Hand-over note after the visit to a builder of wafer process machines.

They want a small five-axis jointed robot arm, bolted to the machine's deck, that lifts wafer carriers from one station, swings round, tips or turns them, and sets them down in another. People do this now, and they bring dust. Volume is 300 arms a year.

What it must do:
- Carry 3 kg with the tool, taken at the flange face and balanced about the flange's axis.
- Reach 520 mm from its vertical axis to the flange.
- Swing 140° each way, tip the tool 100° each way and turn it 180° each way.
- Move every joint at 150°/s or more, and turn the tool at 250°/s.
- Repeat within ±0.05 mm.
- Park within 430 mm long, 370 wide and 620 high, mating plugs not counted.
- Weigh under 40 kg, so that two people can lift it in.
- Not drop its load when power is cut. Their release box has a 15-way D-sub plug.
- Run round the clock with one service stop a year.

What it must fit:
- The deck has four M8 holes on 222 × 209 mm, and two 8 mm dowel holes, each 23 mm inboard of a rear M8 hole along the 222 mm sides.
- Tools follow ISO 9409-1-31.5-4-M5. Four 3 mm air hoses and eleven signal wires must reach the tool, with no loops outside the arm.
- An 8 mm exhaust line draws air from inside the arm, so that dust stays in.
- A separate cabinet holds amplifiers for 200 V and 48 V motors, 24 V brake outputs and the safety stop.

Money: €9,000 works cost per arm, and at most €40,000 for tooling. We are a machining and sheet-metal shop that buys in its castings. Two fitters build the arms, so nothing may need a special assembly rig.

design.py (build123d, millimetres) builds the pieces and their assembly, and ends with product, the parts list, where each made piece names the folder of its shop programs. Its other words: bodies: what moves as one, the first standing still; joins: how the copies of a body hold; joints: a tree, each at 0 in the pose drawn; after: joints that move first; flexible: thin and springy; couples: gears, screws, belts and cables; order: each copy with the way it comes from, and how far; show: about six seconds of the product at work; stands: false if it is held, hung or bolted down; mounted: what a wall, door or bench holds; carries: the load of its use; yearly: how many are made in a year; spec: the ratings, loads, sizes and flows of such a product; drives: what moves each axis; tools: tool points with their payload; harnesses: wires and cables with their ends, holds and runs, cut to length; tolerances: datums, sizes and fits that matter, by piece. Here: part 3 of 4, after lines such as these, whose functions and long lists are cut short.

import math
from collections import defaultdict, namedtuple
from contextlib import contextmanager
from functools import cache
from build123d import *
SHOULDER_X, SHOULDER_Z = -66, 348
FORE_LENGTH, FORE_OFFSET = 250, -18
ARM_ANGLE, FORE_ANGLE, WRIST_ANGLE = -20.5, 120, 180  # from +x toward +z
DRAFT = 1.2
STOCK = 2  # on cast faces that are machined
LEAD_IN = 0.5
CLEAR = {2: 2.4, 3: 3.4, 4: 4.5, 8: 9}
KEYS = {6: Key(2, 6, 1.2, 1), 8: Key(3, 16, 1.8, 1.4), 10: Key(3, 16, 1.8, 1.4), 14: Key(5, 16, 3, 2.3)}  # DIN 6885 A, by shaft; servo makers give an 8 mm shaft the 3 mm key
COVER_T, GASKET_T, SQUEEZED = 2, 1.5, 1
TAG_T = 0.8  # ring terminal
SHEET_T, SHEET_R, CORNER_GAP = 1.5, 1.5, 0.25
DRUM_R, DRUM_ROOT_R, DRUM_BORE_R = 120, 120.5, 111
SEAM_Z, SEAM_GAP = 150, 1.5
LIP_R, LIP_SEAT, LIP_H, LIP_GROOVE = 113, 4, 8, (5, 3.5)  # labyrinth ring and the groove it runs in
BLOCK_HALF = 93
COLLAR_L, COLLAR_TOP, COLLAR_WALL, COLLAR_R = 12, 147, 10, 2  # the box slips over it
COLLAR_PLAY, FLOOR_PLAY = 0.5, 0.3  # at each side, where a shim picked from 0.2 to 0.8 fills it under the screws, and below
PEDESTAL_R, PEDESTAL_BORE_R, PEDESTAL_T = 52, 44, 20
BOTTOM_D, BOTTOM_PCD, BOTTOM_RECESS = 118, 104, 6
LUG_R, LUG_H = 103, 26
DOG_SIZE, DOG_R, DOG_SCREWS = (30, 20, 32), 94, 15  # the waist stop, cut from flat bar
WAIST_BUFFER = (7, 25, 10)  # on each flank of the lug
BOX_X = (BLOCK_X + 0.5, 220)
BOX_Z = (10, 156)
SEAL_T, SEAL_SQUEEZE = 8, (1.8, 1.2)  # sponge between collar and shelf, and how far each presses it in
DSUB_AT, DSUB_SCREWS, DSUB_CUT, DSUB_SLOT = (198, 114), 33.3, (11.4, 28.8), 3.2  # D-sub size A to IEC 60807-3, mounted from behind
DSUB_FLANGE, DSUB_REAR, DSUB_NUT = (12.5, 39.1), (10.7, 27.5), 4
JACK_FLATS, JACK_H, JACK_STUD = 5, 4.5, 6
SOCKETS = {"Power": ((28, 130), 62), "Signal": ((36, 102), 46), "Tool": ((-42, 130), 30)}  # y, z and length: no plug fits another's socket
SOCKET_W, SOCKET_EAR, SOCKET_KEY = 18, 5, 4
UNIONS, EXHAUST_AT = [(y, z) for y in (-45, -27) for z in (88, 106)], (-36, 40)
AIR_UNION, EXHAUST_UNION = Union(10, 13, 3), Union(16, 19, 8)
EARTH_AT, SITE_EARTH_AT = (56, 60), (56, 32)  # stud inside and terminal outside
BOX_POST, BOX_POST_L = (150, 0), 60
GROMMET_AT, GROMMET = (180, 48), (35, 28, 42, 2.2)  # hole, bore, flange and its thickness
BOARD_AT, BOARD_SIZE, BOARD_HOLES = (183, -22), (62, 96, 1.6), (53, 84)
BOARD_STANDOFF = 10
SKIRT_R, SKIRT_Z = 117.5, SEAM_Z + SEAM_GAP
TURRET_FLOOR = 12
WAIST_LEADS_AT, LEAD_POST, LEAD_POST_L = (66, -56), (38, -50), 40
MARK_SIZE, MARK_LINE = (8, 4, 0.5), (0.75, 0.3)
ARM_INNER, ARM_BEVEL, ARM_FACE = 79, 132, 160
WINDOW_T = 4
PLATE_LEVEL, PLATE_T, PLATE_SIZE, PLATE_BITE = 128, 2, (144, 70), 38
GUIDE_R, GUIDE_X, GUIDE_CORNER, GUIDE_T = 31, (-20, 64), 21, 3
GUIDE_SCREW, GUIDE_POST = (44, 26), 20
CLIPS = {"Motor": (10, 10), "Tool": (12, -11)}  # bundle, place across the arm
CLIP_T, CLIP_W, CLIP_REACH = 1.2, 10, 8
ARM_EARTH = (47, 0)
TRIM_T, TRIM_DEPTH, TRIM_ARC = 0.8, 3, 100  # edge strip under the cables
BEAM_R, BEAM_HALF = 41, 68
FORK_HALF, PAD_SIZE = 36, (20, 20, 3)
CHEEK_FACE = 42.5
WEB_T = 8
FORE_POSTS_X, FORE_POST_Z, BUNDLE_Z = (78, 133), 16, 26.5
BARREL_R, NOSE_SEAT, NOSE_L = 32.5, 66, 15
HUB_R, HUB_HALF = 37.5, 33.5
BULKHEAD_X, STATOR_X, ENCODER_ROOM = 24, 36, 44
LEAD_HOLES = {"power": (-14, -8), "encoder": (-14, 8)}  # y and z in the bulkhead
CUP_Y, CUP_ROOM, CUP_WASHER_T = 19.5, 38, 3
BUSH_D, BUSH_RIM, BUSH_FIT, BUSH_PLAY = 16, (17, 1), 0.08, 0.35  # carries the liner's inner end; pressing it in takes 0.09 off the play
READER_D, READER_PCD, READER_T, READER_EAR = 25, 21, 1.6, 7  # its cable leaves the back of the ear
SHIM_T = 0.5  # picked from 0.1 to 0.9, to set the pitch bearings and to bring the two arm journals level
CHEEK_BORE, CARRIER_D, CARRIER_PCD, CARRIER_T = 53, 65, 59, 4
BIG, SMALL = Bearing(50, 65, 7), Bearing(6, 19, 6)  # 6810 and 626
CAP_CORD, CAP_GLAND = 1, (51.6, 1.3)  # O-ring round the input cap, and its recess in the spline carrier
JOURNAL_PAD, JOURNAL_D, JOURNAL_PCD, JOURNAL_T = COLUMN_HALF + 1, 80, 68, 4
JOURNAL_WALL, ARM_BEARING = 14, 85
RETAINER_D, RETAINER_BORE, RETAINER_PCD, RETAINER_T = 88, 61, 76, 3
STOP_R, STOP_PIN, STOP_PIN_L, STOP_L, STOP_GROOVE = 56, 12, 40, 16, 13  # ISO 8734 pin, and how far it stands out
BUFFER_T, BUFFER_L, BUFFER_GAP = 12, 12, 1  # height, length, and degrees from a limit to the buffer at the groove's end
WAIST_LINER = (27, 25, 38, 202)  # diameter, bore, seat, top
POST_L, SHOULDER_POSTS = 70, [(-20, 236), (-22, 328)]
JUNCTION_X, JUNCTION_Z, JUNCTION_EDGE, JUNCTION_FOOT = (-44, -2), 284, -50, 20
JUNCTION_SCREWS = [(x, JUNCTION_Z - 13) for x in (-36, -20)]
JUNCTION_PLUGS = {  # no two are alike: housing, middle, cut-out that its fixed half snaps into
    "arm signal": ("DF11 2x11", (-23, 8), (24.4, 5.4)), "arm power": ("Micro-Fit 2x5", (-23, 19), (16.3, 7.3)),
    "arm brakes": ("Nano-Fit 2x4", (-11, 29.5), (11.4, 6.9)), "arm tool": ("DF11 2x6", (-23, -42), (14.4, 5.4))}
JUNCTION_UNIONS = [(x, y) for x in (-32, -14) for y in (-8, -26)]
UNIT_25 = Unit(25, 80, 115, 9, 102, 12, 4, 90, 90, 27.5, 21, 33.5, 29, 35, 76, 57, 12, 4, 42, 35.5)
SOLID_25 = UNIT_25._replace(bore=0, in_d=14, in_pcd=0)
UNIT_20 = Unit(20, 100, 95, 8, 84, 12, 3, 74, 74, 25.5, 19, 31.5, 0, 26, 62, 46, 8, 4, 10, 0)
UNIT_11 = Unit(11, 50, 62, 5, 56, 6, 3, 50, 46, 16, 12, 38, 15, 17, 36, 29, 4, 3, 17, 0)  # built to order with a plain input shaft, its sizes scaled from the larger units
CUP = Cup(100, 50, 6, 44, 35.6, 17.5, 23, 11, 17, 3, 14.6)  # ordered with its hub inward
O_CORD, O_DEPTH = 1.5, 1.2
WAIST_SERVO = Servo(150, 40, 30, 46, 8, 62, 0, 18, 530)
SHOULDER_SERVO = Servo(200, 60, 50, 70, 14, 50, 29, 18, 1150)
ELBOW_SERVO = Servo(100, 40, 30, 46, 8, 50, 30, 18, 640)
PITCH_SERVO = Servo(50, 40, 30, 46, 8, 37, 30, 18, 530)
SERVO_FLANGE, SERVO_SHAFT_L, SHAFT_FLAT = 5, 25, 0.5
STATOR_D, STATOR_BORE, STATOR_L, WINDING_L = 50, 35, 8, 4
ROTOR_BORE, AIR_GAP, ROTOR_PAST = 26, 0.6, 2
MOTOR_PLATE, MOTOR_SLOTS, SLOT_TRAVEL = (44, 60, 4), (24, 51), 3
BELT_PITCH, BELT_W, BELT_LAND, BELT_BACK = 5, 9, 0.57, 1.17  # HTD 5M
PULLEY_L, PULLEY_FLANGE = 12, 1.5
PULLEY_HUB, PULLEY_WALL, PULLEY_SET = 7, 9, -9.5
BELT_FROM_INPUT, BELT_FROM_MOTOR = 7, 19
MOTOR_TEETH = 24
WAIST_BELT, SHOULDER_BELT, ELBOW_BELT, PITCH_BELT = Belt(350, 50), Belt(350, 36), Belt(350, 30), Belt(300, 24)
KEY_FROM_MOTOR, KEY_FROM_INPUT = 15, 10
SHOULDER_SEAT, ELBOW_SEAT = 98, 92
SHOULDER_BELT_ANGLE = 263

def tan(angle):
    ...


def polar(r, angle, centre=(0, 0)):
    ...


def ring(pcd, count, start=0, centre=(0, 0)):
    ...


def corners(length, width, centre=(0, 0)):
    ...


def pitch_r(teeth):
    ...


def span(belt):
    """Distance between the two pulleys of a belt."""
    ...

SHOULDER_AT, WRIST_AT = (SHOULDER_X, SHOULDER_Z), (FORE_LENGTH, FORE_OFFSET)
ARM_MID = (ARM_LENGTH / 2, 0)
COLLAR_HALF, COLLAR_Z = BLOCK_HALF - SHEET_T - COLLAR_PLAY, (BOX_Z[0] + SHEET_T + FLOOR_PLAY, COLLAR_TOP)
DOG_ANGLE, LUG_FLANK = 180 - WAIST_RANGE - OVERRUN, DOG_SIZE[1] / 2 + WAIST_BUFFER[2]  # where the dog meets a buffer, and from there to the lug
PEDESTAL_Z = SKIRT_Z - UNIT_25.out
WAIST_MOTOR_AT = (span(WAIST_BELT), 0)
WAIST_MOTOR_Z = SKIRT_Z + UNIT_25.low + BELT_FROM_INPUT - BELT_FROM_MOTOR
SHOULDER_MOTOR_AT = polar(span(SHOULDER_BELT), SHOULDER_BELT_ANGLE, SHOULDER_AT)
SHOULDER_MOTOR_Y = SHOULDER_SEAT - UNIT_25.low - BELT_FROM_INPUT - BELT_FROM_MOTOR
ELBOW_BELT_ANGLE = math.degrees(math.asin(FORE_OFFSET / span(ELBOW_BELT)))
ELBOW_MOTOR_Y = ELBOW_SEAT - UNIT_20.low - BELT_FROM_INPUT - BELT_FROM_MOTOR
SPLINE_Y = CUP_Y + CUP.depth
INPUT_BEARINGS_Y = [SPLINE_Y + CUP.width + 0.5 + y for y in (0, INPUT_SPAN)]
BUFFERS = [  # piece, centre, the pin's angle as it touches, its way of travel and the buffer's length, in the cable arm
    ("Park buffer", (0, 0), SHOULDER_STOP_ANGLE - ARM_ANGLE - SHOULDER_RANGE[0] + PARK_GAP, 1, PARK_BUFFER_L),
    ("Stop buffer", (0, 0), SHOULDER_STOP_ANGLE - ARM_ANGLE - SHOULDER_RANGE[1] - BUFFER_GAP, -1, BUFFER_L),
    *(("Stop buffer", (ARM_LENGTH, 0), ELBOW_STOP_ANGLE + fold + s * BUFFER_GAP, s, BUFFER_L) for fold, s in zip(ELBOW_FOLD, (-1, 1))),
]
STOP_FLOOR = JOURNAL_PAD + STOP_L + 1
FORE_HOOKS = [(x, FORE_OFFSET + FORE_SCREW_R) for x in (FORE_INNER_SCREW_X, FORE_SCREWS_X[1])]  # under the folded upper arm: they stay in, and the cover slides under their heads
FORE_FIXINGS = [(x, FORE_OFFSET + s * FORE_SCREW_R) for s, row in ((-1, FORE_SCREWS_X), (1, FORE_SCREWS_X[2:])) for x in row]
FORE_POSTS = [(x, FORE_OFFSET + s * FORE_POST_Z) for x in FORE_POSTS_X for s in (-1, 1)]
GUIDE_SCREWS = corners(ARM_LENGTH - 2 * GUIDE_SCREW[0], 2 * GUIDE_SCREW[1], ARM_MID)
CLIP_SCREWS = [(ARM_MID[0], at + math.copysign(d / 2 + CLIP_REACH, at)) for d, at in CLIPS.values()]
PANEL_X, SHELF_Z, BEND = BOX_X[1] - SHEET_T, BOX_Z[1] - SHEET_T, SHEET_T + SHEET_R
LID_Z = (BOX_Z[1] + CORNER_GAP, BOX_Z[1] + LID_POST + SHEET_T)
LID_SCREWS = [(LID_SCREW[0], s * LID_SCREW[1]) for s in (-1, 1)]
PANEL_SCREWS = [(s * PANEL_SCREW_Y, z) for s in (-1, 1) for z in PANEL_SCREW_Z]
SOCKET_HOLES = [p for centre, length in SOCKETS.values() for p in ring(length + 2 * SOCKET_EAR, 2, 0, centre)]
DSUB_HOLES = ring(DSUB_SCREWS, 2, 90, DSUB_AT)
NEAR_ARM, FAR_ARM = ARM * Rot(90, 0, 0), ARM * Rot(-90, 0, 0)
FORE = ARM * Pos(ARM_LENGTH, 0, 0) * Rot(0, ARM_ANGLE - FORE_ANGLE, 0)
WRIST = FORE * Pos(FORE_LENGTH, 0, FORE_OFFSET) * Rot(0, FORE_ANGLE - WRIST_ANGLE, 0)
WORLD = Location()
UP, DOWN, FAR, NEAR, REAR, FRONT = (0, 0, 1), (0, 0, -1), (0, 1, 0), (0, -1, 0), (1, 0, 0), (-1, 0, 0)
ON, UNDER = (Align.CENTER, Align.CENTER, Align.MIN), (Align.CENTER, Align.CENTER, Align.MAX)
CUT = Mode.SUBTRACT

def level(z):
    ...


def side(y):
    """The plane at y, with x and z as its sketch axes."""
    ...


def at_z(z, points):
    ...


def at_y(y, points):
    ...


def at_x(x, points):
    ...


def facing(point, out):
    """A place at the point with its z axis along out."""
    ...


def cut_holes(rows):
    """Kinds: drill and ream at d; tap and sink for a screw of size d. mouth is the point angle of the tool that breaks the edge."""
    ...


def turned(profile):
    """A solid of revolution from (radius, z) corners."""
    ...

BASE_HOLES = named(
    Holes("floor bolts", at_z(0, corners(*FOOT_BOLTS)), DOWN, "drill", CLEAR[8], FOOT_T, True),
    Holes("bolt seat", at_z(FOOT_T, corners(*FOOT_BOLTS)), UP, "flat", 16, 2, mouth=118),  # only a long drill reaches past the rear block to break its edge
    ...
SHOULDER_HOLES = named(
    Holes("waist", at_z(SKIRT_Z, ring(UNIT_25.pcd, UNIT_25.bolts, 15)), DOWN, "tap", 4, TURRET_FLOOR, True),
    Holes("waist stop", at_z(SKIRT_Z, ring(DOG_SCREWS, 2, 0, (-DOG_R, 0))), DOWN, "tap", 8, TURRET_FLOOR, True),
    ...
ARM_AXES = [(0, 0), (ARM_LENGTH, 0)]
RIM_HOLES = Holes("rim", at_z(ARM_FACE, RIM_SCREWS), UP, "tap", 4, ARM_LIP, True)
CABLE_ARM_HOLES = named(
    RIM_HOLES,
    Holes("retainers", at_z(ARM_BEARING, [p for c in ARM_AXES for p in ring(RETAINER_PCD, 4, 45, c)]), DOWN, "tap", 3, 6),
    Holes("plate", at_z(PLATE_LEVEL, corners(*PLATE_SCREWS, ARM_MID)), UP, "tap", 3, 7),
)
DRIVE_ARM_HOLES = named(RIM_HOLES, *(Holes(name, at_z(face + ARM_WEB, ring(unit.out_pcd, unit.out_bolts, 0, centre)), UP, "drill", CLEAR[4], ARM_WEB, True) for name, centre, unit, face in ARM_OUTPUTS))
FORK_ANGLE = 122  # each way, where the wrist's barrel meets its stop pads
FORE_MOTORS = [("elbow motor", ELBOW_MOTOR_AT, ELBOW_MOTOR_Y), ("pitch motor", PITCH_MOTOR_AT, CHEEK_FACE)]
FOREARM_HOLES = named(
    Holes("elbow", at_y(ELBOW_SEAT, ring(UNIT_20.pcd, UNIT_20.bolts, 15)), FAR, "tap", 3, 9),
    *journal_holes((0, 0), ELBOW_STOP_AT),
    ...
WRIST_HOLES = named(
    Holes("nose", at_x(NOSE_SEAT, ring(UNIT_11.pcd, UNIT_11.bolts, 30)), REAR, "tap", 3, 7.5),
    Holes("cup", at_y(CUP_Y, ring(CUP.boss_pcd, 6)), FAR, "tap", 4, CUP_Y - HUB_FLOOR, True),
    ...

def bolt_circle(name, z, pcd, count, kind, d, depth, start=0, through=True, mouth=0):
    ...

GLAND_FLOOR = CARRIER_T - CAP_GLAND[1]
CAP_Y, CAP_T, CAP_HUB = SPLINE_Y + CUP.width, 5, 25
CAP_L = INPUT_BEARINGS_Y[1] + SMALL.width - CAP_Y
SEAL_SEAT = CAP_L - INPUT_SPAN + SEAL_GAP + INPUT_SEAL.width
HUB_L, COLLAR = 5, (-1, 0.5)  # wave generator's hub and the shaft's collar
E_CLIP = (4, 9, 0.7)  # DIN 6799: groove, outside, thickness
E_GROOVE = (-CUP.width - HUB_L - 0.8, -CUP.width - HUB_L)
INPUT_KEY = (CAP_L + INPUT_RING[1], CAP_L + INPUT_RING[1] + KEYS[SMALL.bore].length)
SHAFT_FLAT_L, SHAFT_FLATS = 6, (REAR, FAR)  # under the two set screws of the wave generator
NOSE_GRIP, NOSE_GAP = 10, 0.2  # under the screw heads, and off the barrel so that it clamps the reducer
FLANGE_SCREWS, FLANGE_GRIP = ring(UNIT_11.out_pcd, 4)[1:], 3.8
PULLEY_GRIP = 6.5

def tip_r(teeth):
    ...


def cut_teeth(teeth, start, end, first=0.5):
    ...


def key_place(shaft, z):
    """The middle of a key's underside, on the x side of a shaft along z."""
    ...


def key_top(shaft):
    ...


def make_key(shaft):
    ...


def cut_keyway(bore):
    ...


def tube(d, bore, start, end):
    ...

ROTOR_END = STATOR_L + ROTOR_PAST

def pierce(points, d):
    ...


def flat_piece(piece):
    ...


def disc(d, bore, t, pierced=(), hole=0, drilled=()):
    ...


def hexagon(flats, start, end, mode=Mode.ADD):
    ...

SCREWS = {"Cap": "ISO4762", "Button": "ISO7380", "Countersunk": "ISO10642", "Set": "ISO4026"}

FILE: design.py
def servo_section(servo, start, end, bore):
    with BuildSketch(level(start)) as section:
        RectangleRounded(servo.frame, servo.frame, 3)
        with PolarLocations(servo.pcd / 2 + 6, 4, 45):  # ways for the screws
            SlotOverall(20.4, 8.4, mode=CUT)
        if bore:
            Circle(bore / 2, mode=CUT)
    extrude(section.sketch, amount=end - start)


@cache
def make_servo_stator(servo):
    with BuildPart() as stator:
        with BuildSketch():
            RectangleRounded(servo.frame, servo.frame, 3)
            pierce(ring(servo.pcd, 4, 45), CLEAR[4])
        extrude(amount=-SERVO_FLANGE)
        Cylinder(servo.pilot / 2, 2.5, align=ON)
        Hole(servo.shaft / 2 + 0.05)
        servo_section(servo, -servo.length, -SERVO_FLANGE, servo.frame / 2 + 0.8)
    return stator.part


@cache
def make_servo_rotor(servo):
    with BuildPart() as rotor:
        add(tube(servo.shaft, 0, -servo.length - servo.brake - 3, SERVO_SHAFT_L))
        add(tube(servo.frame / 2, 0, 0.3 - servo.length, -SERVO_FLANGE - 0.3))
        add(key_place(servo.shaft, KEY_FROM_MOTOR) * make_key(servo.shaft), mode=CUT)
    return rotor.part


@cache
def make_servo_brake(servo):
    with BuildPart() as brake:
        servo_section(servo, -servo.length - servo.brake, -servo.length, servo.shaft + 0.1)
    return brake.part


def servo_sockets(servo):
    """Mouth, way out and row of the power and the encoder socket; the 50 W motor has them in its end."""
    end = -servo.length - servo.brake - servo.encoder
    if servo is PITCH_SERVO:
        return [((0, y, end), DOWN, REAR) for y in (-8, 4)]
    return [((-servo.frame / 2, 0, end + z), FRONT, FAR) for z in (12.5, 4)]


@cache
def make_servo_encoder(servo):
    start = -servo.length - servo.brake
    with BuildPart() as encoder:
        servo_section(servo, start - servo.encoder, start, 0)
        add(tube(servo.shaft + 0.1, 0, start - 4, start), mode=CUT)
        for (mouth, out, row), size in zip(servo_sockets(servo), ((10.4, 7.4, 6), (16.3, 5, 4.5))):
            with Locations(Plane(mouth, x_dir=row, z_dir=out)):
                Box(*size, align=UNDER, mode=CUT)
    return encoder.part


@cache
def make_small_pulley(bore):
    """Flanged, with its middle at z = 0; the set screw in its hub bears on the key."""
    half = PULLEY_L / 2
    with BuildPart() as pulley:
        Cylinder(tip_r(MOTOR_TEETH), PULLEY_L)
        cut_teeth(MOTOR_TEETH, -half, half)
        with Locations((0, 0, 0.5 - half), (0, 0, half - 0.5)):
            Cylinder(21, 1)
        with Locations((0, 0, -half)):
            Cylinder(bore / 2 + PULLEY_WALL, PULLEY_HUB, align=UNDER)
        Hole(bore / 2)
        cut_keyway(bore)
        with Locations(facing((key_top(bore), 0, PULLEY_SET), REAR)):
            Cylinder(2, PULLEY_WALL, align=ON, mode=CUT)
    return pulley.part


@cache
def make_belt(belt):
    """Round the reducer's pulley at the origin and the motor's on x."""
    r1, r2, c = pitch_r(belt.teeth), pitch_r(MOTOR_TEETH), span(belt)
    leave = math.degrees(math.acos((r1 - r2) / c))
    wrap, run = r1 * math.radians(180 - leave), c * math.sin(math.radians(leave))

    def point(s, h):
        if s < wrap:
            return polar(r1 + h, 180 - math.degrees(s / r1))
        if s < wrap + run:
            return polar(s - wrap, leave - 90, polar(r1 + h, leave))
        return polar(r2 + h, leave - math.degrees((s - wrap - run) / r2), (c, 0))

    tooth = [(-1.5, 0), (-1.3, 1.2), (-0.6, 1.95), (0.6, 1.95), (1.3, 1.2), (1.5, 0)]
    upper = [point((k + 0.5) * BELT_PITCH + u, 0.04 - BELT_LAND - depth) for k in range(belt.length // BELT_PITCH // 2) for u, depth in tooth]
    back1, back2 = [polar(r1 + BELT_BACK, a) for a in (leave, 180, -leave)], [polar(r2 + BELT_BACK, a, (c, 0)) for a in (-leave, 0, leave)]
    with BuildPart() as loop:
        with BuildSketch(level(-BELT_W / 2)):
            with BuildLine():
                ThreePointArc(*back1)
                Line(back1[2], back2[0])
                ThreePointArc(*back2)
                Line(back2[2], back1[0])
            make_face()
            Polygon(*upper[::-1], *[(x, -y) for x, y in upper], align=None, mode=CUT)
        extrude(amount=BELT_W)
    return loop.part


def make_circular_spline():
    with BuildPart() as spline:
        add(tube(CUP.d, CUP.teeth_d + 0.1, 0, CUP.width))
        chamfer(edges().filter_by(GeomType.CIRCLE).group_by(Edge.length)[-1], LEAD_IN)
        cut_holes([bolt_circle("screws", CUP.width, CUP.pcd, 6, "drill", 3.5, CUP.width, 30)])
    return spline.part


def make_flexspline():
    r, low, hub = CUP.teeth_d / 2 - 0.1, -CUP.depth, CUP.boss / 2
    with BuildPart() as cup:
        add(turned([(CUP.bore / 2, low), (hub, low), (hub, low + 1), (r - 1, low + 1), (r, low + 2), (r, CUP.width - 0.5), (r - 0.6, CUP.width - 0.5),
                    (r - 0.6, low + 2.3), (r - 1.3, low + 1.6), (hub, low + 1.6), (hub, low + CUP.boss_t), (CUP.bore / 2, low + CUP.boss_t)]))
        cut_holes([bolt_circle("screws", low + CUP.boss_t, CUP.boss_pcd, 6, "drill", CLEAR[4], CUP.boss_t)])
    return cup.part

def make_wave_generator():
    """Fitted with its hub inside the cup."""
    with BuildPart() as cam:
        add(tube(CUP.teeth_d - 1.6, SMALL.bore, 0, CUP.width + COLLAR[0]))
        add(tube(CUP.hub, SMALL.bore, -HUB_L, 0))
        add(tube(30, 28, 3, CUP.width), mode=CUT)  # between the races
        with Locations(*[facing((0, 0, -HUB_L / 2), out) for out in SHAFT_FLATS]):
            Cylinder(1.5, CUP.hub, align=ON, mode=CUT)
    return cam.part


def make_roll_stator():
    with BuildPart() as stator:
        add(tube(STATOR_D, STATOR_BORE, 0, STATOR_L))
        add(tube(STATOR_D - 3.2, STATOR_BORE + 2.6, -WINDING_L, STATOR_L + WINDING_L))
        with PolarLocations(STATOR_BORE / 2, 18):
            Box(2.4, 1.2, STATOR_L, align=ON, mode=CUT)
    return stator.part


def make_roll_rotor():
    with BuildPart() as rotor:
        add(tube(STATOR_BORE - 2 * AIR_GAP, ROTOR_BORE, -ROTOR_PAST, ROTOR_END))
        with PolarLocations(STATOR_BORE / 2, 20):
            Box(4.4, 0.5, 3 * STATOR_L, mode=CUT)
    return rotor.part


def make_encoder_ring():
    return tube(24, UNIT_11.shaft + 0.04, 0, 4)


def make_stop_pin():
    r, lead = STOP_PIN / 2, STOP_PIN / 5
    with BuildPart() as pin:
        add(turned([(0, 0), (r - lead * tan(15), 0), (r, lead), (r, STOP_PIN_L), (0, STOP_PIN_L)]))
        fillet(edges().sort_by(Axis.Z)[-1], 0.6)
    return pin.part


def make_encoder_reader():
    with BuildPart() as reader:
        add(flat_piece(disc(READER_D, BUSH_D, READER_T, ring(READER_PCD, 2, 90), CLEAR[2])))
        with BuildSketch():
            ear = Vector(LEAD_HOLES["encoder"])
            SlotArc(Edge.make_line(ear.normalized() * READER_D / 2, ear), READER_EAR)
        extrude(amount=READER_T, dir=UP)
        with Locations((READER_PCD / 2, 0, READER_T)):
            Box(3, 6, 1.8, align=ON)
    return reader.part


def make_p_clip(d):
    r, leg = (d + CLIP_T) / 2, d / 2 + CLIP_REACH + CLIP_W / 2
    with BuildPart() as clip:
        with BuildSketch(Plane.XZ):
            Rectangle(leg, 2 * CLIP_T, align=Align.MIN)
            with Locations((0, r + CLIP_T / 2)):
                Circle(r + CLIP_T / 2)
                Circle(d / 2, mode=CUT)
        extrude(amount=CLIP_W / 2, both=True)
        fillet(edges().filter_by(Axis.Z).group_by(Axis.X)[-1], 0.4 * CLIP_W)
        with Locations((d / 2 + CLIP_REACH, 0)):
            Cylinder(2.2, 10, mode=CUT)
    return clip.part


SOCKET_BACK, DSUB_BACK, UNION_BACK, UNION_FRONT = 10, 6, 16, 9


def make_panel_socket(name):
    """Two cut corners key its shell, and the plug's latches hook over four pegs."""
    cutout = SOCKETS[name][1]
    length, width = cutout - 0.6, SOCKET_W - 0.6
    with BuildPart() as socket:
        with BuildSketch():
            RectangleRounded(cutout + 2 * SOCKET_EAR + 8, width + 7, 3)
            pierce(ring(cutout + 2 * SOCKET_EAR, 2), CLEAR[3])
        extrude(amount=2)
        with BuildSketch():
            Rectangle(length, width)
            chamfer(vertices().group_by(Axis.Y)[-1], SOCKET_KEY)
            fillet(vertices().group_by(Axis.Y)[0], 1)
        extrude(amount=SOCKET_BACK, both=True)
        with Locations((0, 0, SOCKET_BACK), (0, 0, -SOCKET_BACK)):
            Box(length - 4, width - 8, 12, mode=CUT)
        with Locations(*[facing((x, y, SOCKET_BACK - 4), FAR if y > 0 else NEAR) for x, y in corners(length / 2, width)]):
            Cylinder(1.5, 2, align=ON)
    return socket.part


def d_shape(inset):
    with BuildSketch() as shape:
        Trapezoid(25.4 - 2.4 * inset, 7.9 - 2 * inset, 80, rotation=90)
        fillet(vertices(), 2.4 - inset)
    return shape.sketch


def make_dsub_shell():
    """The front of its flange is at z = 0, with a nut riveted behind each ear."""
    with BuildPart() as shell:
        with BuildSketch():
            RectangleRounded(*DSUB_FLANGE, 1)
        extrude(amount=-1)
        with BuildSketch():
            RectangleRounded(*DSUB_REAR, 2.5)
            with Locations(*ring(DSUB_SCREWS, 2, 90)):
                Circle(2.5)
        extrude(amount=-DSUB_NUT)
        extrude(d_shape(0), amount=DSUB_BACK)
        extrude(d_shape(0.4), amount=DSUB_BACK, both=True, mode=CUT)
        cut_holes([bolt_circle("nuts", 0, DSUB_SCREWS, 2, "tap", 3, DSUB_NUT, 90)])
    return shell.part


def make_jack_screw():
    with BuildPart() as jack:
        hexagon(JACK_FLATS, 0, JACK_H)
        Cylinder(1.5, JACK_STUD, align=UNDER)
        with Locations((0, 0, JACK_H)):
            Cylinder(1.5, JACK_H - 1, align=UNDER, mode=CUT)
    return jack.part


def make_dsub_insert():
    with BuildPart() as insert:
        extrude(d_shape(0.4), amount=DSUB_BACK, both=True)
        with Locations((0, 0, -DSUB_BACK)):  # header
            Box(5, 14.3, 9, mode=CUT)
        with Locations(*[(1.42 * (-1) ** k, 1.37 * (k - 7), DSUB_BACK) for k in range(15)]):
            Cylinder(0.55, 8, mode=CUT)
    return insert.part


def make_air_union(size):
    with BuildPart() as union:
        add(tube(size.thread, 0, -UNION_BACK, UNION_FRONT))
        hexagon(size.flats, 0, 4)
        Hole(size.tube / 2)
    return union.part


PLUG_SIZE = (22, 11, 28)


def make_tool_plug():
    """Its cable enters at the origin."""
    width, thick, length = PLUG_SIZE
    with BuildPart() as plug:
        Box(width, thick, length - 6, align=ON)
        chamfer(edges().filter_by(Axis.Y).group_by(Axis.Z)[0], 3)
        Box(width - 6, thick - 4, length, align=ON)
        with Locations((0, 0, length)):
            Box(width - 8, thick - 6, 8, mode=CUT)
        with Locations((-width / 2, 0, 10), (width / 2, 0, 10)):  # latches
            Box(3, 5, 14, align=ON)
        with Locations(*[(0, s * thick / 2, z) for s in (-1, 1) for z in (13, 16, 19)]):  # grip
            Box(width - 4, 1, 1.2, mode=CUT)
    return plug.part


# ---- Where each copy goes, in the order of assembly
PLACES, BODIES, JOINS, STEPS, FASTENERS = defaultdict(list), defaultdict(list, base=[]), [], [[]], {}
MOTORS, EARTHS, AIR, ROTOR_JOINTS, COUPLES = {}, {}, {}, [], []
FLIP = Rot(180, 0, 0)


def where(place, *point):
    return [round(v, 4) for v in (place * Pos(*point or (0, 0, 0))).position]


def way(place, direction=UP):
    return [round(v, 6) for v in (place * Pos(*direction)).position - place.position]


def copies(piece, body, *places):
    PLACES[piece] += places
    names = [f"{piece}-{k + 1}" for k in range(len(PLACES[piece]))][-len(places):]
    BODIES[body] += names
    return names


def step(names, direction, travel):
    STEPS[-1].append({"put": names, "from": list(direction), "travel": travel})


def fit(piece, body, *places, come=UP, travel=40, join=None):
    """Copies that come from one side, which is given in their own coordinates."""
    names = copies(piece, body, *places)
    step(names, way(places[0], come), travel)
    JOINS.extend([name, *join] for name in names if join)
    return names


def slide_in(piece, body, place, *moves):
    STEPS[-1].append({"put": copies(piece, body, place), "path": [list(move) for move in moves]})


def screws(kind, d, length, body, frame, points, out=UP, grip=0, travel=30):
    piece = f"{kind} screw M{d}x{length}"
    FASTENERS[piece] = {"bought": f"{SCREWS[kind]} M{d}x{length}", "finish": "stainless steel" if kind == "Button" else "blackened steel"}
    return fit(piece, body, *[frame * facing(p, out) * Pos(0, 0, grip) for p in points], travel=travel)


def into(holes):
    return holes.points, holes.out


def clinch(d, body, sheet, frame, points, out):
    fit(f"Clinch nut M{d}", body, *[frame * facing(p, out) for p in points], travel=15, join=(sheet, "press"))


@contextmanager
def group(name, direction=UP, travel=40, moves=()):
    STEPS.append([])
    yield
    steps = STEPS.pop()
    way_in = {"path": [list(move) for move in moves]} if moves else {"from": list(direction), "travel": travel}
    STEPS[-1] += [{"group": name, "steps": steps}, {"put": ["@" + name], **way_in}]


def fit_cover(cover, gasket, body, places, frame, rows, out, moves=()):
    """The self-adhesive gasket and the spacers are bonded to their cover on the bench."""
    sheet, = copies(cover, body, frame * places[0])
    with group(f"{sheet.lower()} with gasket", way(frame, out), moves=[way(frame, move) for move in moves]):
        STEPS[-1].append({"put": [sheet]})
        sponge = copies(gasket, body, frame * places[1])
        step(sponge, [-v for v in way(frame, out)], 40)
        JOINS.append([*sponge, sheet, "glue"])
        for holes in rows:
            fit("Cover spacer", body, *[frame * facing(p, holes.out) for p in holes.points], come=DOWN, travel=8, join=(sheet, "glue"))
    for holes in rows:
        screws("Button", 4, 10, body, frame, *into(holes), SQUEEZED + COVER_T)


def fit_cover_hooks(out):
    points = at_y(out[1] * BEAM_HALF, FORE_HOOKS)
    fit("Hook sleeve", "forearm", *[FORE * facing(p, out) for p in points])
    screws("Button", 4, 10, "forearm", FORE, points, out, SQUEEZED + COVER_T)


def fit_forearm_cover(name, out):
    seat = BEAM_HALF + SQUEEZED
    places = [side(max(out[1] * seat, out[1] * (seat + t))).location for t in (COVER_T, -GASKET_T)]
    fixings = FOREARM_HOLES[f"cover {name}"]._replace(points=at_y(out[1] * BEAM_HALF, FORE_FIXINGS))
    fit_cover("Forearm cover", "Forearm gasket", "forearm", places, FORE, [fixings], out, [(0, 0, -10), (0, 3 * out[1], 0), (100, 0, -100)])


def fit_arm_covers():
    places = [Pos(0, 0, ARM_FACE + SQUEEZED - t) for t in (0, GASKET_T)]
    fit_cover("Arm window", "Arm gasket", "upper arm", places, NEAR_ARM, [], UP)
    sleeves = [NEAR_ARM * Pos(p) for p in RIM_HOLES.points]
    fit("Window sleeve", "upper arm", *sleeves)
    fit("Window screw", "upper arm", *[place * Pos(0, 0, SQUEEZED + WINDOW_T) for place in sleeves])  # set dry: threadlocker crazes the window
    fit_cover("Arm cover", "Arm gasket", "upper arm", places, FAR_ARM, [RIM_HOLES], UP)


def hinge(name, on, moves, place, axis=UP, limits=None):
    return {"name": name, "type": "hinge", "on": on, "moves": moves, "at": where(place), "axis": way(place, axis), **({"range": list(limits)} if limits else {})}


def fit_unit(joint, label, unit, pulley, carrier, output, seat, belt_angle, output_angle, sense):
    """A reducer unit with its pulley and O-ring, screwed to its seat."""
    spin, shaft = f"{joint} input", seat * Rot(0, 0, belt_angle)
    hub = shaft * Pos(0, 0, -unit.low) * FLIP
    fit(f"O-ring {unit.body}", carrier, seat * Pos(0, 0, -O_DEPTH / 2))
    with group(f"{joint} reducer", way(seat), 60):
        parts = copies(f"{label} housing", carrier, seat) + copies(f"{label} output", output, seat * Rot(0, 0, output_angle)) + copies(f"{label} input", spin, shaft)
        STEPS[-1].append({"put": parts})
        if unit.bore:
            wheel = fit(pulley, spin, hub)
            screws("Cap", 3, 10, spin, hub, at_z(PULLEY_GRIP, ring(unit.in_pcd, 6)))
        else:
            fit_key(unit.in_d, spin, hub, KEY_FROM_INPUT)
            wheel = fit(pulley, spin, hub)
            screws("Set", 4, 6, spin, hub, [(key_top(unit.in_d), 0, PULLEY_L + PULLEY_HUB / 2)], REAR, 6)
    screws("Cap", unit.bolt, 16, carrier, seat, at_z(unit.t, ring(unit.pcd, unit.bolts, 15)))
    ROTOR_JOINTS.append(hinge(spin, carrier, spin, seat))
    COUPLES.append({"follows": spin, "drive": joint, "ratio": -sense * unit.ratio, "between": [parts[2], parts[1]], "unit": True})
    return hub * Pos(0, 0, BELT_FROM_INPUT), wheel[0]


def fit_key(shaft, body, frame, z):
    fit(f"Key {KEYS[shaft].width}x{KEYS[shaft].length}", body, frame * key_place(shaft, z), travel=10)


def fit_servo(joint, servo, carrier, flange, belt_place):
    """A servo motor screwed to its plate, with its pulley."""
    spin, label = f"{joint} rotor", f"{joint.capitalize()} motor"
    shaft = Plane(flange.position, x_dir=way(belt_place, REAR), z_dir=way(flange)).location
    parts = copies(f"{label} stator", carrier, flange) + copies(f"{label} rotor", spin, shaft) + copies(f"{label} encoder", carrier, flange)
    step(parts + (copies(f"{label} brake", carrier, flange) if servo.brake else []), way(flange, DOWN), 40)
    screws("Cap", 4, 10, carrier, flange, at_z(-SERVO_FLANGE, ring(servo.pcd, 4, 45)), DOWN, travel=110)
    pulley = shaft * Pos(0, 0, BELT_FROM_MOTOR)
    fit_key(servo.shaft, spin, shaft, KEY_FROM_MOTOR)
    wheel = fit(f"Pulley bore {servo.shaft}", spin, pulley)
    screws("Set", 4, 6, spin, pulley, [(key_top(servo.shaft), 0, PULLEY_SET)], REAR, 6)
    MOTORS[joint] = (servo, flange)
    return wheel[0]


def fit_belt(joint, carrier, place, wheel, motor_wheel):
    belt = copies(f"{joint.capitalize()} belt", carrier, place)
    STEPS[-1].append({"put": belt, "in_place": "wound"})  # slipped on with the motor slid in, which is then drawn back and its screws tightened
    axis = next(j["axis"] for j in ROTOR_JOINTS if j["name"] == f"{joint} input")
    ROTOR_JOINTS.append({**hinge(f"{joint} rotor", carrier, f"{joint} rotor", MOTORS[joint][1]), "axis": axis})
    COUPLES.append({"follows": f"{joint} rotor", "drive": f"{joint} input", "between": [motor_wheel, wheel], "belt": belt[0]})


def fit_journal(body, frame, centre, holes, casting):
    """The journal on its shim, and the stop pin beside it, pressed home in its blind hole."""
    pad = frame * facing(at_y(-JOURNAL_PAD, [centre])[0], NEAR)
    fit("Stop pin", body, frame * facing(holes["stop"].points[0], NEAR) * Pos(0, 0, STOP_L - STOP_PIN_L), join=(casting, "press"))
    fit("Journal shim", body, pad)
    fit("Arm journal", body, pad * Pos(0, 0, SHIM_T))
    screws("Countersunk", 4, 12, body, frame, *into(holes["journal"]), SHIM_T + JOURNAL_T - 0.12)


def build_shoulder():
    STEPS[-1].append({"put": copies("Shoulder", "turret", WORLD)})
    fit("Waist dog", "turret", facing((-DOG_R, 0, SKIRT_Z), DOWN))
    screws("Cap", 8, 45, "turret", WORLD, *into(SHOULDER_HOLES["waist stop"]), DOG_SIZE[2], 50)
    EARTHS["shoulder"], = screws("Button", 4, 8, "turret", WORLD, *into(SHOULDER_HOLES["earth"]), TAG_T, 50)
    fit("Lead post", "turret", Pos(*LEAD_POST, SKIRT_Z + TURRET_FLOOR), travel=80)
    for name in ("transport near", "transport far"):  # plugs
        screws("Set", 5, 6, "turret", WORLD, *into(SHOULDER_HOLES[name]), -1)
    fit_journal("turret", WORLD, SHOULDER_AT, SHOULDER_HOLES, "Shoulder-1")
    belt, wheel = fit_unit("waist", "Size 25 reducer", UNIT_25, "Large pulley", "turret", "base", facing((0, 0, SKIRT_Z), DOWN), 0, 0, 1)
    plate = Pos(*WAIST_MOTOR_AT, WAIST_MOTOR_Z)
    with group("waist motor", UP, 120):
        STEPS[-1].append({"put": copies("Motor plate", "turret", plate)})
        motor_wheel = fit_servo("waist", WAIST_SERVO, "turret", plate * Rot(0, 0, 90), belt)
    screws("Cap", 4, 12, "turret", WORLD, *into(SHOULDER_HOLES["motor"]), MOTOR_PLATE[2], 60)
    fit_belt("waist", "turret", belt, wheel, motor_wheel)
    belt, wheel = fit_unit("shoulder", "Shoulder reducer", SOLID_25, "Shoulder pulley", "turret", "upper arm", facing((SHOULDER_X, SHOULDER_SEAT, SHOULDER_Z), FAR), -SHOULDER_BELT_ANGLE, -ARM_ANGLE, -1)
    with group("shoulder motor", REAR, 240):
        STEPS[-1].append({"put": copies("Motor bracket", "turret", WORLD)})
        motor_wheel = fit_servo("shoulder", SHOULDER_SERVO, "turret", facing(at_y(SHOULDER_MOTOR_Y, [SHOULDER_MOTOR_AT])[0], FAR) * Rot(0, 0, 180), belt)
        fit("Tie post", "turret", *[facing(p, NEAR) for p in at_y(SHOULDER_MOTOR_Y, SHOULDER_POSTS)])
        fit("Junction plate", "turret", WORLD, come=REAR, travel=60)
        screws("Button", 4, 6, "turret", WORLD, at_y(SHOULDER_MOTOR_Y, JUNCTION_SCREWS), NEAR, SHEET_T, 100)
        AIR["junction"] = fit("Air union", "turret", *[Pos(*p, JUNCTION_Z) for p in JUNCTION_UNIONS], travel=20)
        fit("Union nut", "turret", *[Pos(*p, JUNCTION_Z - SHEET_T) * FLIP for p in JUNCTION_UNIONS], travel=20)
    screws("Cap", 4, 12, "turret", WORLD, *into(SHOULDER_HOLES["bracket"]), MOTOR_PLATE[2])
    fit_belt("shoulder", "turret", belt, wheel, motor_wheel)


ROLL = WRIST * facing((0, 0, 0), REAR)


def fit_bearing(bearing, outer, inner, place, come=UP):
    label = "Bearing 6810" if bearing is BIG else "Bearing 626"
    rings = copies(f"{label} outer ring", outer, place) + copies(f"{label} inner ring", inner, place)
    step(rings, way(place, come), 40)
    return rings


def build_wrist():
    STEPS[-1].append({"put": copies("Wrist housing", "wrist", WRIST)})
    seat = ROLL * Pos(0, 0, NOSE_SEAT)
    fit("Liner bush", "wrist", ROLL, travel=70, join=("Wrist housing-1", "press"))
    fit("Lead grommet", "wrist", *[ROLL * Pos(*p) for p in LEAD_HOLES.values()], travel=70, join=("Wrist housing-1", "glue"))
    fit("Roll encoder reader", "wrist", ROLL * Pos(0, 0, BULKHEAD_X), travel=70)
    screws("Cap", 2, 6, "wrist", WRIST, *into(WRIST_HOLES["reader"]), READER_T, 60)
    fit("Roll motor stator", "wrist", ROLL * Pos(0, 0, STATOR_X), travel=70, join=("Wrist housing-1", "glue"))
    with group("roll reducer", way(ROLL), 70):
        parts = copies("Size 11 reducer housing", "wrist", seat) + copies("Size 11 reducer output", "flange", seat) + copies("Size 11 reducer input", "roll rotor", seat)
        STEPS[-1].append({"put": parts})
        fit("Rotor hub", "roll rotor", ROLL * Pos(0, 0, STATOR_X), come=DOWN, join=(parts[2], "glue"))
        fit("Roll motor rotor", "roll rotor", ROLL * Pos(0, 0, STATOR_X), come=DOWN, join=("Rotor hub-1", "glue"))
        fit("Roll encoder ring", "roll rotor", seat * Pos(0, 0, -UNIT_11.low), come=DOWN, join=(parts[2], "glue"))
    fit("Nose ring", "wrist", seat)
    screws("Cap", 3, 16, "wrist", WRIST, *into(WRIST_HOLES["nose"]), NOSE_GRIP)
    fit("Tool flange", "flange", seat * Pos(0, 0, UNIT_11.out))
    screws("Cap", 3, 8, "flange", seat, at_z(UNIT_11.out + FLANGE_GRIP, FLANGE_SCREWS))
    fit("Wrist liner", "flange", ROLL, travel=70, join=("Tool flange-1", "glue"))  # it cures with its head seated and its far end in the bush
    fit("Wrist grommet", "flange", ROLL, join=("Wrist liner-1", "glue"))
    for out in (NEAR, FAR):
        outer, _ = fit_bearing(BIG, "wrist", "forearm", WRIST * facing((0, 0, 0), out) * Pos(0, 0, HUB_HALF - BIG.width))
        JOINS.append([outer, "Wrist housing-1", "press"])
    ROTOR_JOINTS.append(hinge("roll rotor", "wrist", "roll rotor", seat))
    COUPLES.append({"follows": "roll rotor", "drive": "roll", "ratio": -UNIT_11.ratio, "between": [parts[2], parts[1]], "unit": True})


def build_pitch_input(cap, spin):
    STEPS[-1].append({"put": copies("Input cap", "forearm", cap)})
    fit("Input seal", "forearm", cap * Pos(0, 0, SEAL_SEAT) * FLIP, join=("Input cap-1", "press"))
    gear_side, belt_side = (cap * Pos(0, 0, y - CAP_Y) for y in INPUT_BEARINGS_Y)
    cap *= Rot(0, 0, 180 / PITCH_BELT.teeth)  # the key lies under a groove of the pulley
    with group("input shaft with bearing", way(cap, DOWN)):  # so neither bearing is pressed through its balls
        STEPS[-1].append({"put": copies("Input shaft", spin, cap)})
        first, _ = fit_bearing(SMALL, "forearm", spin, gear_side)
    second, _ = fit_bearing(SMALL, "forearm", spin, belt_side)
    JOINS.extend([outer, "Input cap-1", "press"] for outer in (first, second))
    fit("Pitch wave generator", spin, cap * Pos(0, 0, -CUP.width), come=DOWN)
    for out in SHAFT_FLATS:
        screws("Set", 3, 4, spin, cap, [(0, 0, -CUP.width - HUB_L / 2)], out, SMALL.bore / 2 - SHAFT_FLAT + 4)
    fit("E-clip", spin, cap * Pos(0, 0, E_GROOVE[1] - E_CLIP[2]), come=FRONT, join=("Input shaft-1", "snap"))
    fit("Input ring", spin, cap * Pos(0, 0, CAP_L))
    fit_key(SMALL.bore, spin, cap, sum(INPUT_KEY) / 2)
    fit("Pitch pulley", spin, cap * Pos(0, 0, INPUT_KEY[1] - PULLEY_L))
    screws("Set", 3, 10, spin, cap, [(key_top(SMALL.bore), 0, sum(INPUT_KEY) / 2)], REAR, 10)


def fit_pitch_input(cap):
    spin = "pitch input"
    with group(spin, FAR, 50):
        build_pitch_input(cap, spin)
    screws("Cap", 3, 16, "forearm", cap, at_z(CAP_T, ring(CUP.pcd, 6, 30)), travel=45)
    ROTOR_JOINTS.append(hinge(spin, "forearm", spin, cap))
    COUPLES.append({"follows": spin, "drive": "pitch", "ratio": CUP.ratio, "between": ["Pitch wave generator-1", "Pitch flexspline-1"], "unit": True})
    return cap * Pos(0, 0, CHEEK_FACE + BELT_FROM_MOTOR - CAP_Y), "Pitch pulley-1"


def build_forearm():
    STEPS[-1].append({"put": copies("Forearm", "forearm", FORE)})
    fit_journal("forearm", FORE, (0, 0), FOREARM_HOLES, "Forearm-1")
    axis = FORE * Pos(FORE_LENGTH, 0, FORE_OFFSET)
    for s in (-1, 1):
        fit("Stop pad", "forearm", axis * Rot(0, -s * FORK_ANGLE, 0) * facing((47, 0, s * (BARREL_R + PAD_SIZE[2])), (0, 0, -s)), travel=60, join=("Forearm-1", "glue"))
    with group("wrist", way(FORE, REAR), 100):
        build_wrist()
    fit("Wrist shim", "forearm", axis * facing((0, -CHEEK_FACE, 0), NEAR), travel=50)
    for piece, name, out, shim in (("Wrist journal", "cheek near", NEAR, SHIM_T), ("Spline carrier", "cheek far", FAR, 0)):
        fit(piece, "forearm", axis * facing((0, 0, 0), out) * Pos(0, 0, CHEEK_FACE + shim), travel=50)
        screws("Cap", 3, 10, "forearm", FORE, *into(FOREARM_HOLES[name]), CARRIER_T + shim, 40)
    spline = axis * facing((0, SPLINE_Y, 0), FAR)
    fit("Pitch flexspline", "wrist", spline, travel=60)
    fit("Cup washer", "wrist", spline * Pos(0, 0, CUP.boss_t - CUP.depth), travel=60)
    screws("Cap", 4, 16, "wrist", WRIST, *into(WRIST_HOLES["cup"]), CUP.boss_t + CUP_WASHER_T, 60)  # class 12.9 at 4.5 N m: the seat carries 42 N m
    fit("Pitch circular spline", "forearm", spline)
    fit(f"O-ring {CUP.d}", "forearm", axis * facing((0, CHEEK_FACE + GLAND_FLOOR + CAP_CORD / 2, 0), FAR))
    pitch = fit_pitch_input(spline * Pos(0, 0, CUP.width) * Rot(0, 0, 180))
    elbow = fit_unit("elbow", "Size 20 reducer", UNIT_20, "Elbow pulley", "forearm", "upper arm", FORE * facing((0, ELBOW_SEAT, 0), FAR), -ELBOW_BELT_ANGLE, FORE_ANGLE - ARM_ANGLE, 1)
    for joint, servo, (name, centre, y), (belt, wheel) in zip(("elbow", "pitch"), (ELBOW_SERVO, PITCH_SERVO), FORE_MOTORS, (elbow, pitch)):
        plate = FORE * facing(at_y(y, [centre])[0], FAR)
        with group(name, FAR, 150):
            STEPS[-1].append({"put": copies("Motor plate", "forearm", plate)})
            motor_wheel = fit_servo(joint, servo, "forearm", plate, belt)
        screws("Cap", 4, 12, "forearm", FORE, *into(FOREARM_HOLES[name]), MOTOR_PLATE[2], 50)
        fit_belt(joint, "forearm", belt, wheel, motor_wheel)
    fit("Tie post", "forearm", *[FORE * facing(p, NEAR) for p in at_y(ELBOW_MOTOR_Y - WEB_T, FORE_POSTS)], travel=110)
    screws("Button", 4, 6, "forearm", FORE, *into(FOREARM_HOLES["plugs"]))
    EARTHS["forearm"], = screws("Button", 4, 8, "forearm", FORE, *into(FOREARM_HOLES["earth"]), TAG_T)
    for out in (NEAR, FAR):
        fit_cover_hooks(out)
    fit_forearm_cover("far", FAR)


def build_cable_arm():
    STEPS[-1].append({"put": copies("Cable arm", "upper arm", NEAR_ARM)})
    for piece, centre, angle, s, _ in BUFFERS:
        floor = NEAR_ARM * Pos(*polar(STOP_R, angle, centre), STOP_FLOOR) * Rot(0, 0, angle)
        fit(piece, "upper arm", floor * (Pos(0, 0, -BUFFER_T) if s > 0 else FLIP), come=(0, 0, -s), join=("Cable arm-1", "glue"))
    for centre in ARM_AXES:
        seat = NEAR_ARM * Pos(*centre, ARM_BEARING)
        fit_bearing(BIG, "upper arm", "forearm" if centre[0] else "turret", seat, DOWN)
        fit("Bearing retainer", "upper arm", seat * FLIP)
    screws("Countersunk", 3, 8, "upper arm", NEAR_ARM, *into(CABLE_ARM_HOLES["retainers"]), RETAINER_T - 0.09)


PANEL = Plane.YZ.offset(PANEL_X).location
DSUB = facing(at_y(SHEET_T - BLOCK_HALF, [DSUB_AT])[0], NEAR)


def build_box():
    STEPS[-1].append({"put": copies("Box body", "base", WORLD)})
    clinch(4, "base", "Box body-1", WORLD, at_x(PANEL_X - SHEET_T, PANEL_SCREWS), FRONT)
    clinch(4, "base", "Box body-1", WORLD, at_z(SHELF_Z - SHEET_T, LID_SCREWS), DOWN)
    step(copies("Brake socket shell", "base", DSUB) + copies("Brake socket insert", "base", DSUB), FAR, 20)
    fit("Jack screw", "base", *[facing(p, NEAR) for p in at_y(-BLOCK_HALF, DSUB_HOLES)])
    fit("Box post", "base", Pos(*BOX_POST, BOX_Z[0] + SHEET_T), travel=160)
    screws("Button", 4, 8, "base", WORLD, at_z(BOX_Z[0], [BOX_POST]), DOWN)


def build_panel():
    STEPS[-1].append({"put": copies("Rear panel", "base", PANEL)})
    clinch(3, "base", "Rear panel-1", PANEL, at_z(0, SOCKET_HOLES), DOWN)
    clinch(4, "base", "Rear panel-1", PANEL, at_z(0, [SITE_EARTH_AT]), DOWN)
    screws("Button", 4, 8, "base", PANEL, at_z(SHEET_T, [SITE_EARTH_AT]))
    for name, (centre, _) in SOCKETS.items():
        fit(f"{name} socket", "base", PANEL * Pos(*centre, SHEET_T))
    screws("Button", 3, 8, "base", PANEL, at_z(SHEET_T + 2, SOCKET_HOLES))
    AIR["panel"] = fit("Air union", "base", *[PANEL * Pos(*p, SHEET_T) for p in UNIONS])
    fit("Union nut", "base", *[PANEL * Pos(*p) * FLIP for p in UNIONS])
    fit("Exhaust union", "base", PANEL * Pos(*EXHAUST_AT, SHEET_T))
    fit("Exhaust nut", "base", PANEL * Pos(*EXHAUST_AT) * FLIP)
    screws("Button", 4, 12, "base", PANEL, at_z(SHEET_T, [EARTH_AT]))
    for depth in (0, 4):  # the earth tag lies between the two
        fit("Earth nut", "base", PANEL * Pos(*EARTH_AT, -depth) * FLIP)


def fit_box():
    EARTHS["base"], = screws("Button", 4, 6, "base", WORLD, *into(BASE_HOLES["earth"]), TAG_T)
    screws("Button", 4, 6, "base", WORLD, *into(BASE_HOLES["plugs"]))
    fit("Box seal", "base", facing((BOX_X[0] + 1, 0, COLLAR_TOP - SEAL_SQUEEZE[0]), REAR), come=FAR, join=("Base-1", "glue"))
    with group("box", REAR, 40):
        build_box()
    for name, y in (("box near", -COLLAR_HALF), ("box far", COLLAR_HALF + COLLAR_PLAY)):
        slide_in("Collar shim", "base", side(y).location, (15, 0, 0), (0, -y / 3, 0), (100, 0, 0))
        screws("Button", 4, 8, "base", WORLD, *into(BASE_HOLES[name]), BLOCK_HALF - COLLAR_HALF)
    with group("rear panel", REAR, 40):
        build_panel()
    screws("Button", 4, 8, "base", PANEL, at_z(SHEET_T, PANEL_SCREWS))
    with group("shelf", UP, 40):
        STEPS[-1].append({"put": copies("Battery shelf", "base", Pos(0, 0, SHELF_Z))})
        clinch(3, "base", "Battery shelf-1", WORLD, at_z(SHELF_Z, corners(*BOARD_HOLES, BOARD_AT)), DOWN)
        fit("Shelf grommet", "base", Pos(*GROMMET_AT, SHELF_Z), join=("Battery shelf-1", "snap"))
    board = Pos(*BOARD_AT, BOX_Z[1])
    fit("Board post", "base", *[board * Pos(*p) for p in corners(*BOARD_HOLES)])
    fit("Lid post", "base", *[Pos(*p, BOX_Z[1]) for p in LID_SCREWS])
    fit("Battery board", "base", board * Pos(0, 0, BOARD_STANDOFF), travel=50)
    screws("Button", 3, 6, "base", board, at_z(BOARD_STANDOFF + BOARD_SIZE[2], corners(*BOARD_HOLES)))
    with group("lid", UP, 55):
        STEPS[-1].append({"put": copies("Box lid", "base", WORLD)})
        fit("Lid front", "base", WORLD, come=DOWN, travel=55, join=("Box lid-1", "weld"))
    screws("Button", 4, 8, "base", WORLD, at_z(LID_Z[1], LID_SCREWS))

def fit_arm():
    fit("Drive arm", "upper arm", FAR_ARM, travel=60)
    screws("Cap", 4, 16, "upper arm", FAR_ARM, *into(DRIVE_ARM_HOLES["shoulder"]), travel=60)
    with group("forearm", NEAR, 60):
        build_forearm()
    screws("Cap", 4, 16, "upper arm", FAR_ARM, *into(DRIVE_ARM_HOLES["elbow"]), travel=60)
    with group("cable arm", NEAR, 40):
        build_cable_arm()
    for centre, body, journal in zip(ARM_AXES, ("turret", "forearm"), ("Arm journal-1", "Arm journal-2")):
        fit("Circlip", body, NEAR_ARM * Pos(*centre, ARM_BEARING + BIG.width), travel=80, join=(journal, "snap"))
    plate = NEAR_ARM * Pos(0, 0, PLATE_LEVEL + PLATE_T)
    with group("connector plate", NEAR, 60):
        STEPS[-1].append({"put": copies("Connector plate", "upper arm", plate * Pos(0, 0, -PLATE_T))})
        clinch(3, "upper arm", "Connector plate-1", plate, at_z(-PLATE_T, GUIDE_SCREWS), DOWN)
        clinch(4, "upper arm", "Connector plate-1", plate, at_z(-PLATE_T, [*CLIP_SCREWS, ARM_EARTH]), DOWN)
        for centre, turn in zip(ARM_AXES, (0, 180)):
            fit("Plate trim", "upper arm", plate * Pos(*centre, -PLATE_T / 2) * Rot(0, 0, turn - TRIM_ARC / 2), come=polar(-1, TRIM_ARC / 2), travel=20, join=("Connector plate-1", "glue"))
        EARTHS["arm"], = screws("Button", 4, 6, "upper arm", plate, at_z(TAG_T, [ARM_EARTH]))
    screws("Button", 3, 8, "upper arm", NEAR_ARM, *into(CABLE_ARM_HOLES["plate"]), PLATE_T, 45)
    fit("Guide post", "upper arm", *[plate * Pos(*p) for p in GUIDE_SCREWS])
    for name, (_, across) in CLIPS.items():
        fit(f"{name} clip", "upper arm", plate * Pos(ARM_MID[0], across) * Rot(0, 0, math.copysign(90, across)))
    screws("Button", 4, 6, "upper arm", plate, at_z(2 * CLIP_T, CLIP_SCREWS), travel=45)
    fit("Tool plug", "flange", PLUG, come=FAR)
    fit("Cable guide", "upper arm", *[plate * Pos(*centre, GUIDE_POST) * Rot(0, 0, turn) for centre, turn in zip(ARM_AXES, (0, 180))])
    screws("Button", 3, 8, "upper arm", plate, at_z(GUIDE_POST + GUIDE_T, GUIDE_SCREWS))
    fit_forearm_cover("near", NEAR)
    fit_arm_covers()


def build_robot():
    STEPS[-1].append({"put": copies("Base", "base", WORLD)})
    fit("Labyrinth ring", "base", Pos(0, 0, SEAM_Z - LIP_SEAT), join=("Base-1", "glue"))
    for s in (-1, 1):
        flank = Rot(0, 0, s * DOG_ANGLE) * facing((math.sqrt(LUG_R**2 - (DOG_SIZE[1] / 2) ** 2) + WAIST_BUFFER[0] / 2, -s * LUG_FLANK, SEAM_Z - LIP_SEAT - LUG_H / 2), (0, s, 0))
        slide_in("Waist buffer", "base", flank, way(flank, (-12, 0, 3)), (0, 0, 50))
        JOINS.append([BODIES["base"][-1], "Base-1", "glue"])
    with group("shoulder", UP, 80):
        build_shoulder()
    screws("Cap", 4, 25, "base", WORLD, BASE_HOLES["output"].points, DOWN, PEDESTAL_T, 140)
    fit("Waist liner", "base", Pos(0, 0, PEDESTAL_Z - PEDESTAL_T), come=DOWN, travel=210, join=("Base-1", "glue"))
    slide_in("Liner trim", "base", Pos(0, 0, WAIST_LINER[3]), (0, 0, 14), (130, 0, 0))
    JOINS.append(["Liner trim-1", "Waist liner-1", "glue"])
    fit_box()
    fit_cover("Shoulder cover", "Shoulder gasket", "turret", (WORLD, WORLD), WORLD, [SHOULDER_HOLES["deck"], SHOULDER_HOLES["back"]], (1, 0, 1))
    fit("Bottom plate", "base", Pos(0, 0, BOTTOM_RECESS) * FLIP)
    screws("Button", 4, 8, "base", WORLD, *into(BASE_HOLES["bottom plate"]), SHEET_T)
    fit_arm()
    fit("Origin mark", "turret", facing((0, 0.04 - SKIRT_R, SKIRT_Z + MARK_SIZE[1] / 2), NEAR), join=("Shoulder-1", "glue"))
    z = SEAM_Z - MARK_SIZE[1] / 2
    fit("Origin mark", "base", facing((0, (z + STOCK) * tan(DRAFT) - DRUM_ROOT_R, z), NEAR) * Rot(-DRAFT, 0, 0), join=("Base-1", "glue"))


PLUG = WRIST * Plane((59, -80, 61), x_dir=(0.8, 0, 0.6), z_dir=(-0.6, 0, 0.8)).location
build_robot()


# Supplies, all from the controller, which fuses them and whose two-channel stop circuit cuts the first three:
#   200 V three-phase from four servo amplifiers, power socket: shoulder 1.5 A (4.5 peak), waist 1.2 (3.6), elbow 0.9 (2.7), pitch 0.6 (1.8)
#   48 V three-phase from a fifth, power socket: roll 1.9 A (3.5 peak)
#   24 V from three brake outputs, power socket: 0.35 A each for shoulder, elbow and pitch; the side D-sub feeds them from the release box
#   5 V for five absolute encoders, signal socket: 0.12 A each, with a screened serial pair to each amplifier
#   3.6 V from the battery board keeps the encoders' counts, and its alarm goes to the signal socket
#   24 V tool signals, tool socket: nine cores to the tool plug, 0.3 A each, and a sensor lead, 0.1 A; four air lines at 0.4 MPa
#   earth, power socket: a wire of its own to the panel, to each casting that the 200 V wires pass and to each 200 V motor, in the plug of their phases
# The base's looms and the arm's part at the junction plate behind the shoulder cover. The roll's leads have plugs under the forearm's near cover.
AXES = {"waist": 1.2, "shoulder": 1.5, "elbow": 0.9, "pitch": 0.6, "roll": 1.9}  # amps
BRAKED, IN_ARM = ("shoulder", "elbow", "pitch"), ("elbow", "pitch", "roll", "arm", "forearm")
ENCODER_CORES = [("5V", "red"), ("0V", "black"), ("D+", "blue"), ("D-", "white")]
SCREEN_PIN = 7
HEADERS = {  # no two are alike: socket, housing, place along the socket
    "power A": ("Power", "Micro-Fit 2x6", -18.5), "power B": ("Power", "Micro-Fit 2x5", 2.5), "power C": ("Power", "Nano-Fit 2x5", 21),
    "signal A": ("Signal", "JST PHD 2x8", -10), "signal B": ("Signal", "JST PHD 2x7", 10), "tool": ("Tool", "JST PHD 2x6", 0)}
MAINS = {"power A": (("waist", "shoulder"), ("panel", "base", "shoulder")), "power B": (("elbow", "pitch"), ("arm", "forearm"))}  # motors and earth points
MOTOR_JUNCTION = ("arm signal", "arm power", "arm brakes")
LANES = {"Motor": FORE_OFFSET - BUNDLE_Z, "Tool": FORE_OFFSET + BUNDLE_Z}  # on the two sides of the forearm's motors
ROOTS = {"Motor": (-12, (1, -0.3, 0)), "Tool": (12, (1, 0.15, 0))}  # y of the tie at the forearm's root, and the trunk's way there
LOOPS = {  # radius, angle and y of a trunk's wide loop round the axis, inside the shoulder's head and inside the elbow block
    "Motor": ([(8, 200, -42), (28, 180, -18), (44, 135, 0), (48, 80, 12), (43, 30, 18)], [(12, 20, -56), (28, 95, -40), (38, 160, -26), (42, 220, -14), (44, 275, -6)]),
    "Tool": ([(10, 220, -54), (24, 160, -36), (35, 110, -22), (40, 65, -11), (39, 22, -4)], [(12, 140, -48), (20, 160, -14), (14, 150, 14), (44, 8, 14)])}
ROLL_PLUGS = {"power": ("JST SM 3", (108, -16), -32), "encoder": ("DF11 2x4", (105, -23.5), -36)}  # in the forearm, between the root's tie and one at this y
ROLL_LOOPS = {  # free length over the pitch, the way through the forearm's cheek, and a point in the wrist's hub
    "power": (180, (176, -46, -47), (215, -60, -31), (246, -52, -24), (-9, -30, -8)),
    "encoder": (172, (176, -52, -44), (215, -63, -39), (245, -51, -30), (-9, -31, 5))}
TOOL_CORES = [(f"TOOL{k}", colour, 0.3) for k, colour in enumerate("white brown green yellow grey orange blue red black".split(), 1)]
SENSOR_CORES = [("SENSOR+", "brown", 0.1), ("SENSOR-", "blue", 0.1)]
TOOL_LINES = [[(103, 6, -20), (113, 8, -27), (123, 8, -18), (131, 8, -5)], [(102, -2, -12), (114, -2, -20), (128, -2, -22)],
              [(104, 6, 10), (123, 8, 38)], [(100, -2, 26), (118, -2, 43), (139, -2, 59)], [(97, 8, 22), (112, 12, 38)]]
MARKED, MARKER_L = (2, 3, 4), 12  # the tool lines that end in a marker sleeve
FREE = {"Motor": (355, 340, 25.6, 360), "Tool": (350, 285, 25.6, 295)}  # waist, shoulder, arm, elbow
WRIST_FREE, WRIST_BOW = 400, [(130, 21, 9), (162, 24, 9), (177, -5, 11), (180, -46, 10), (212, -63, -4), (246, -44, -20)]


def path(frame, *points):
    return [where(frame, *p) for p in points]


def end(on, by, frame, point, out, row=FAR, **more):
    return {"on": on, "by": by, "at": where(frame, *point), "out": way(frame, out), "row": way(frame, row), **more}


def hold(frame, point, along, **by):
    return {**by, "at": where(frame, *point), "along": way(frame, along)}


def harness(name, after, ends, holds, runs, wires=(), cables=()):
    return {"name": name, "after": after, "ends": ends, "holds": holds, "runs": runs, "wires": list(wires), "cables": list(cables)}


def later(after, items):
    return {key: {**item, "after": after} for key, item in items.items()}


def socket_end(header):
    name, by, shift = HEADERS[header]
    y, z = SOCKETS[name][0]
    return end(f"{name} socket-1", by, PANEL, (y + shift, z, SHEET_T - SOCKET_BACK), DOWN, REAR)


def junction_end(name, out, other):
    by, centre, _ = JUNCTION_PLUGS[name]
    return end("Junction plate-1", by, WORLD, (*centre, JUNCTION_Z - SHEET_T / 2), out, REAR, mates=f"{other}.{name}")


def roll_plug(kind, s, mates):
    by, at, _ = ROLL_PLUGS[kind]
    return {"by": by, "body": "forearm", "at": where(FORE, *at, LANES["Motor"]), "out": way(FORE, (s, -0.45 * s, 0)), "row": way(FORE, UP), "mates": mates}


def hose(start, to):
    return {"kind": "PU hose 3x2 black", "d": AIR_UNION.tube, "from": start, "to": to}


def tool_wires(start, to, cores=TOOL_CORES + SENSOR_CORES, before=0):
    return [[net, f"{start}.{before + k}", f"{to}.{k}", f"AWG28 PTFE flex {colour}", amps] for k, (net, colour, amps) in enumerate(cores, 1)]


def waist_trunk(name, s):
    """Holds and run from the box through the waist; s is the side that the bundle keeps.
    Over a joint a trunk's wires lie loose in a greased braid, which is tied so that it has no twist at mid-travel."""
    x, z = SHOULDER_POSTS[0]
    holds = {"box": hold(WORLD, (BOX_POST[0], s * 11, 66), DOWN, tie="Box post-1"), "column": hold(WORLD, (x + 10, 8 * s, z + 2), (-0.2, 0, 1), tie="Tie post-1")}
    waist = path(WORLD, (125, 8 * s, 36), (60, 7 * s, 36), (16, 6 * s, 58), *[(-2 * s, 5.5 * s - 0.7, z) for z in (104, 154, 200)])
    return holds, [{"via": ["box", FREE[name][0], *waist, "column"], "cover": "braid"}]
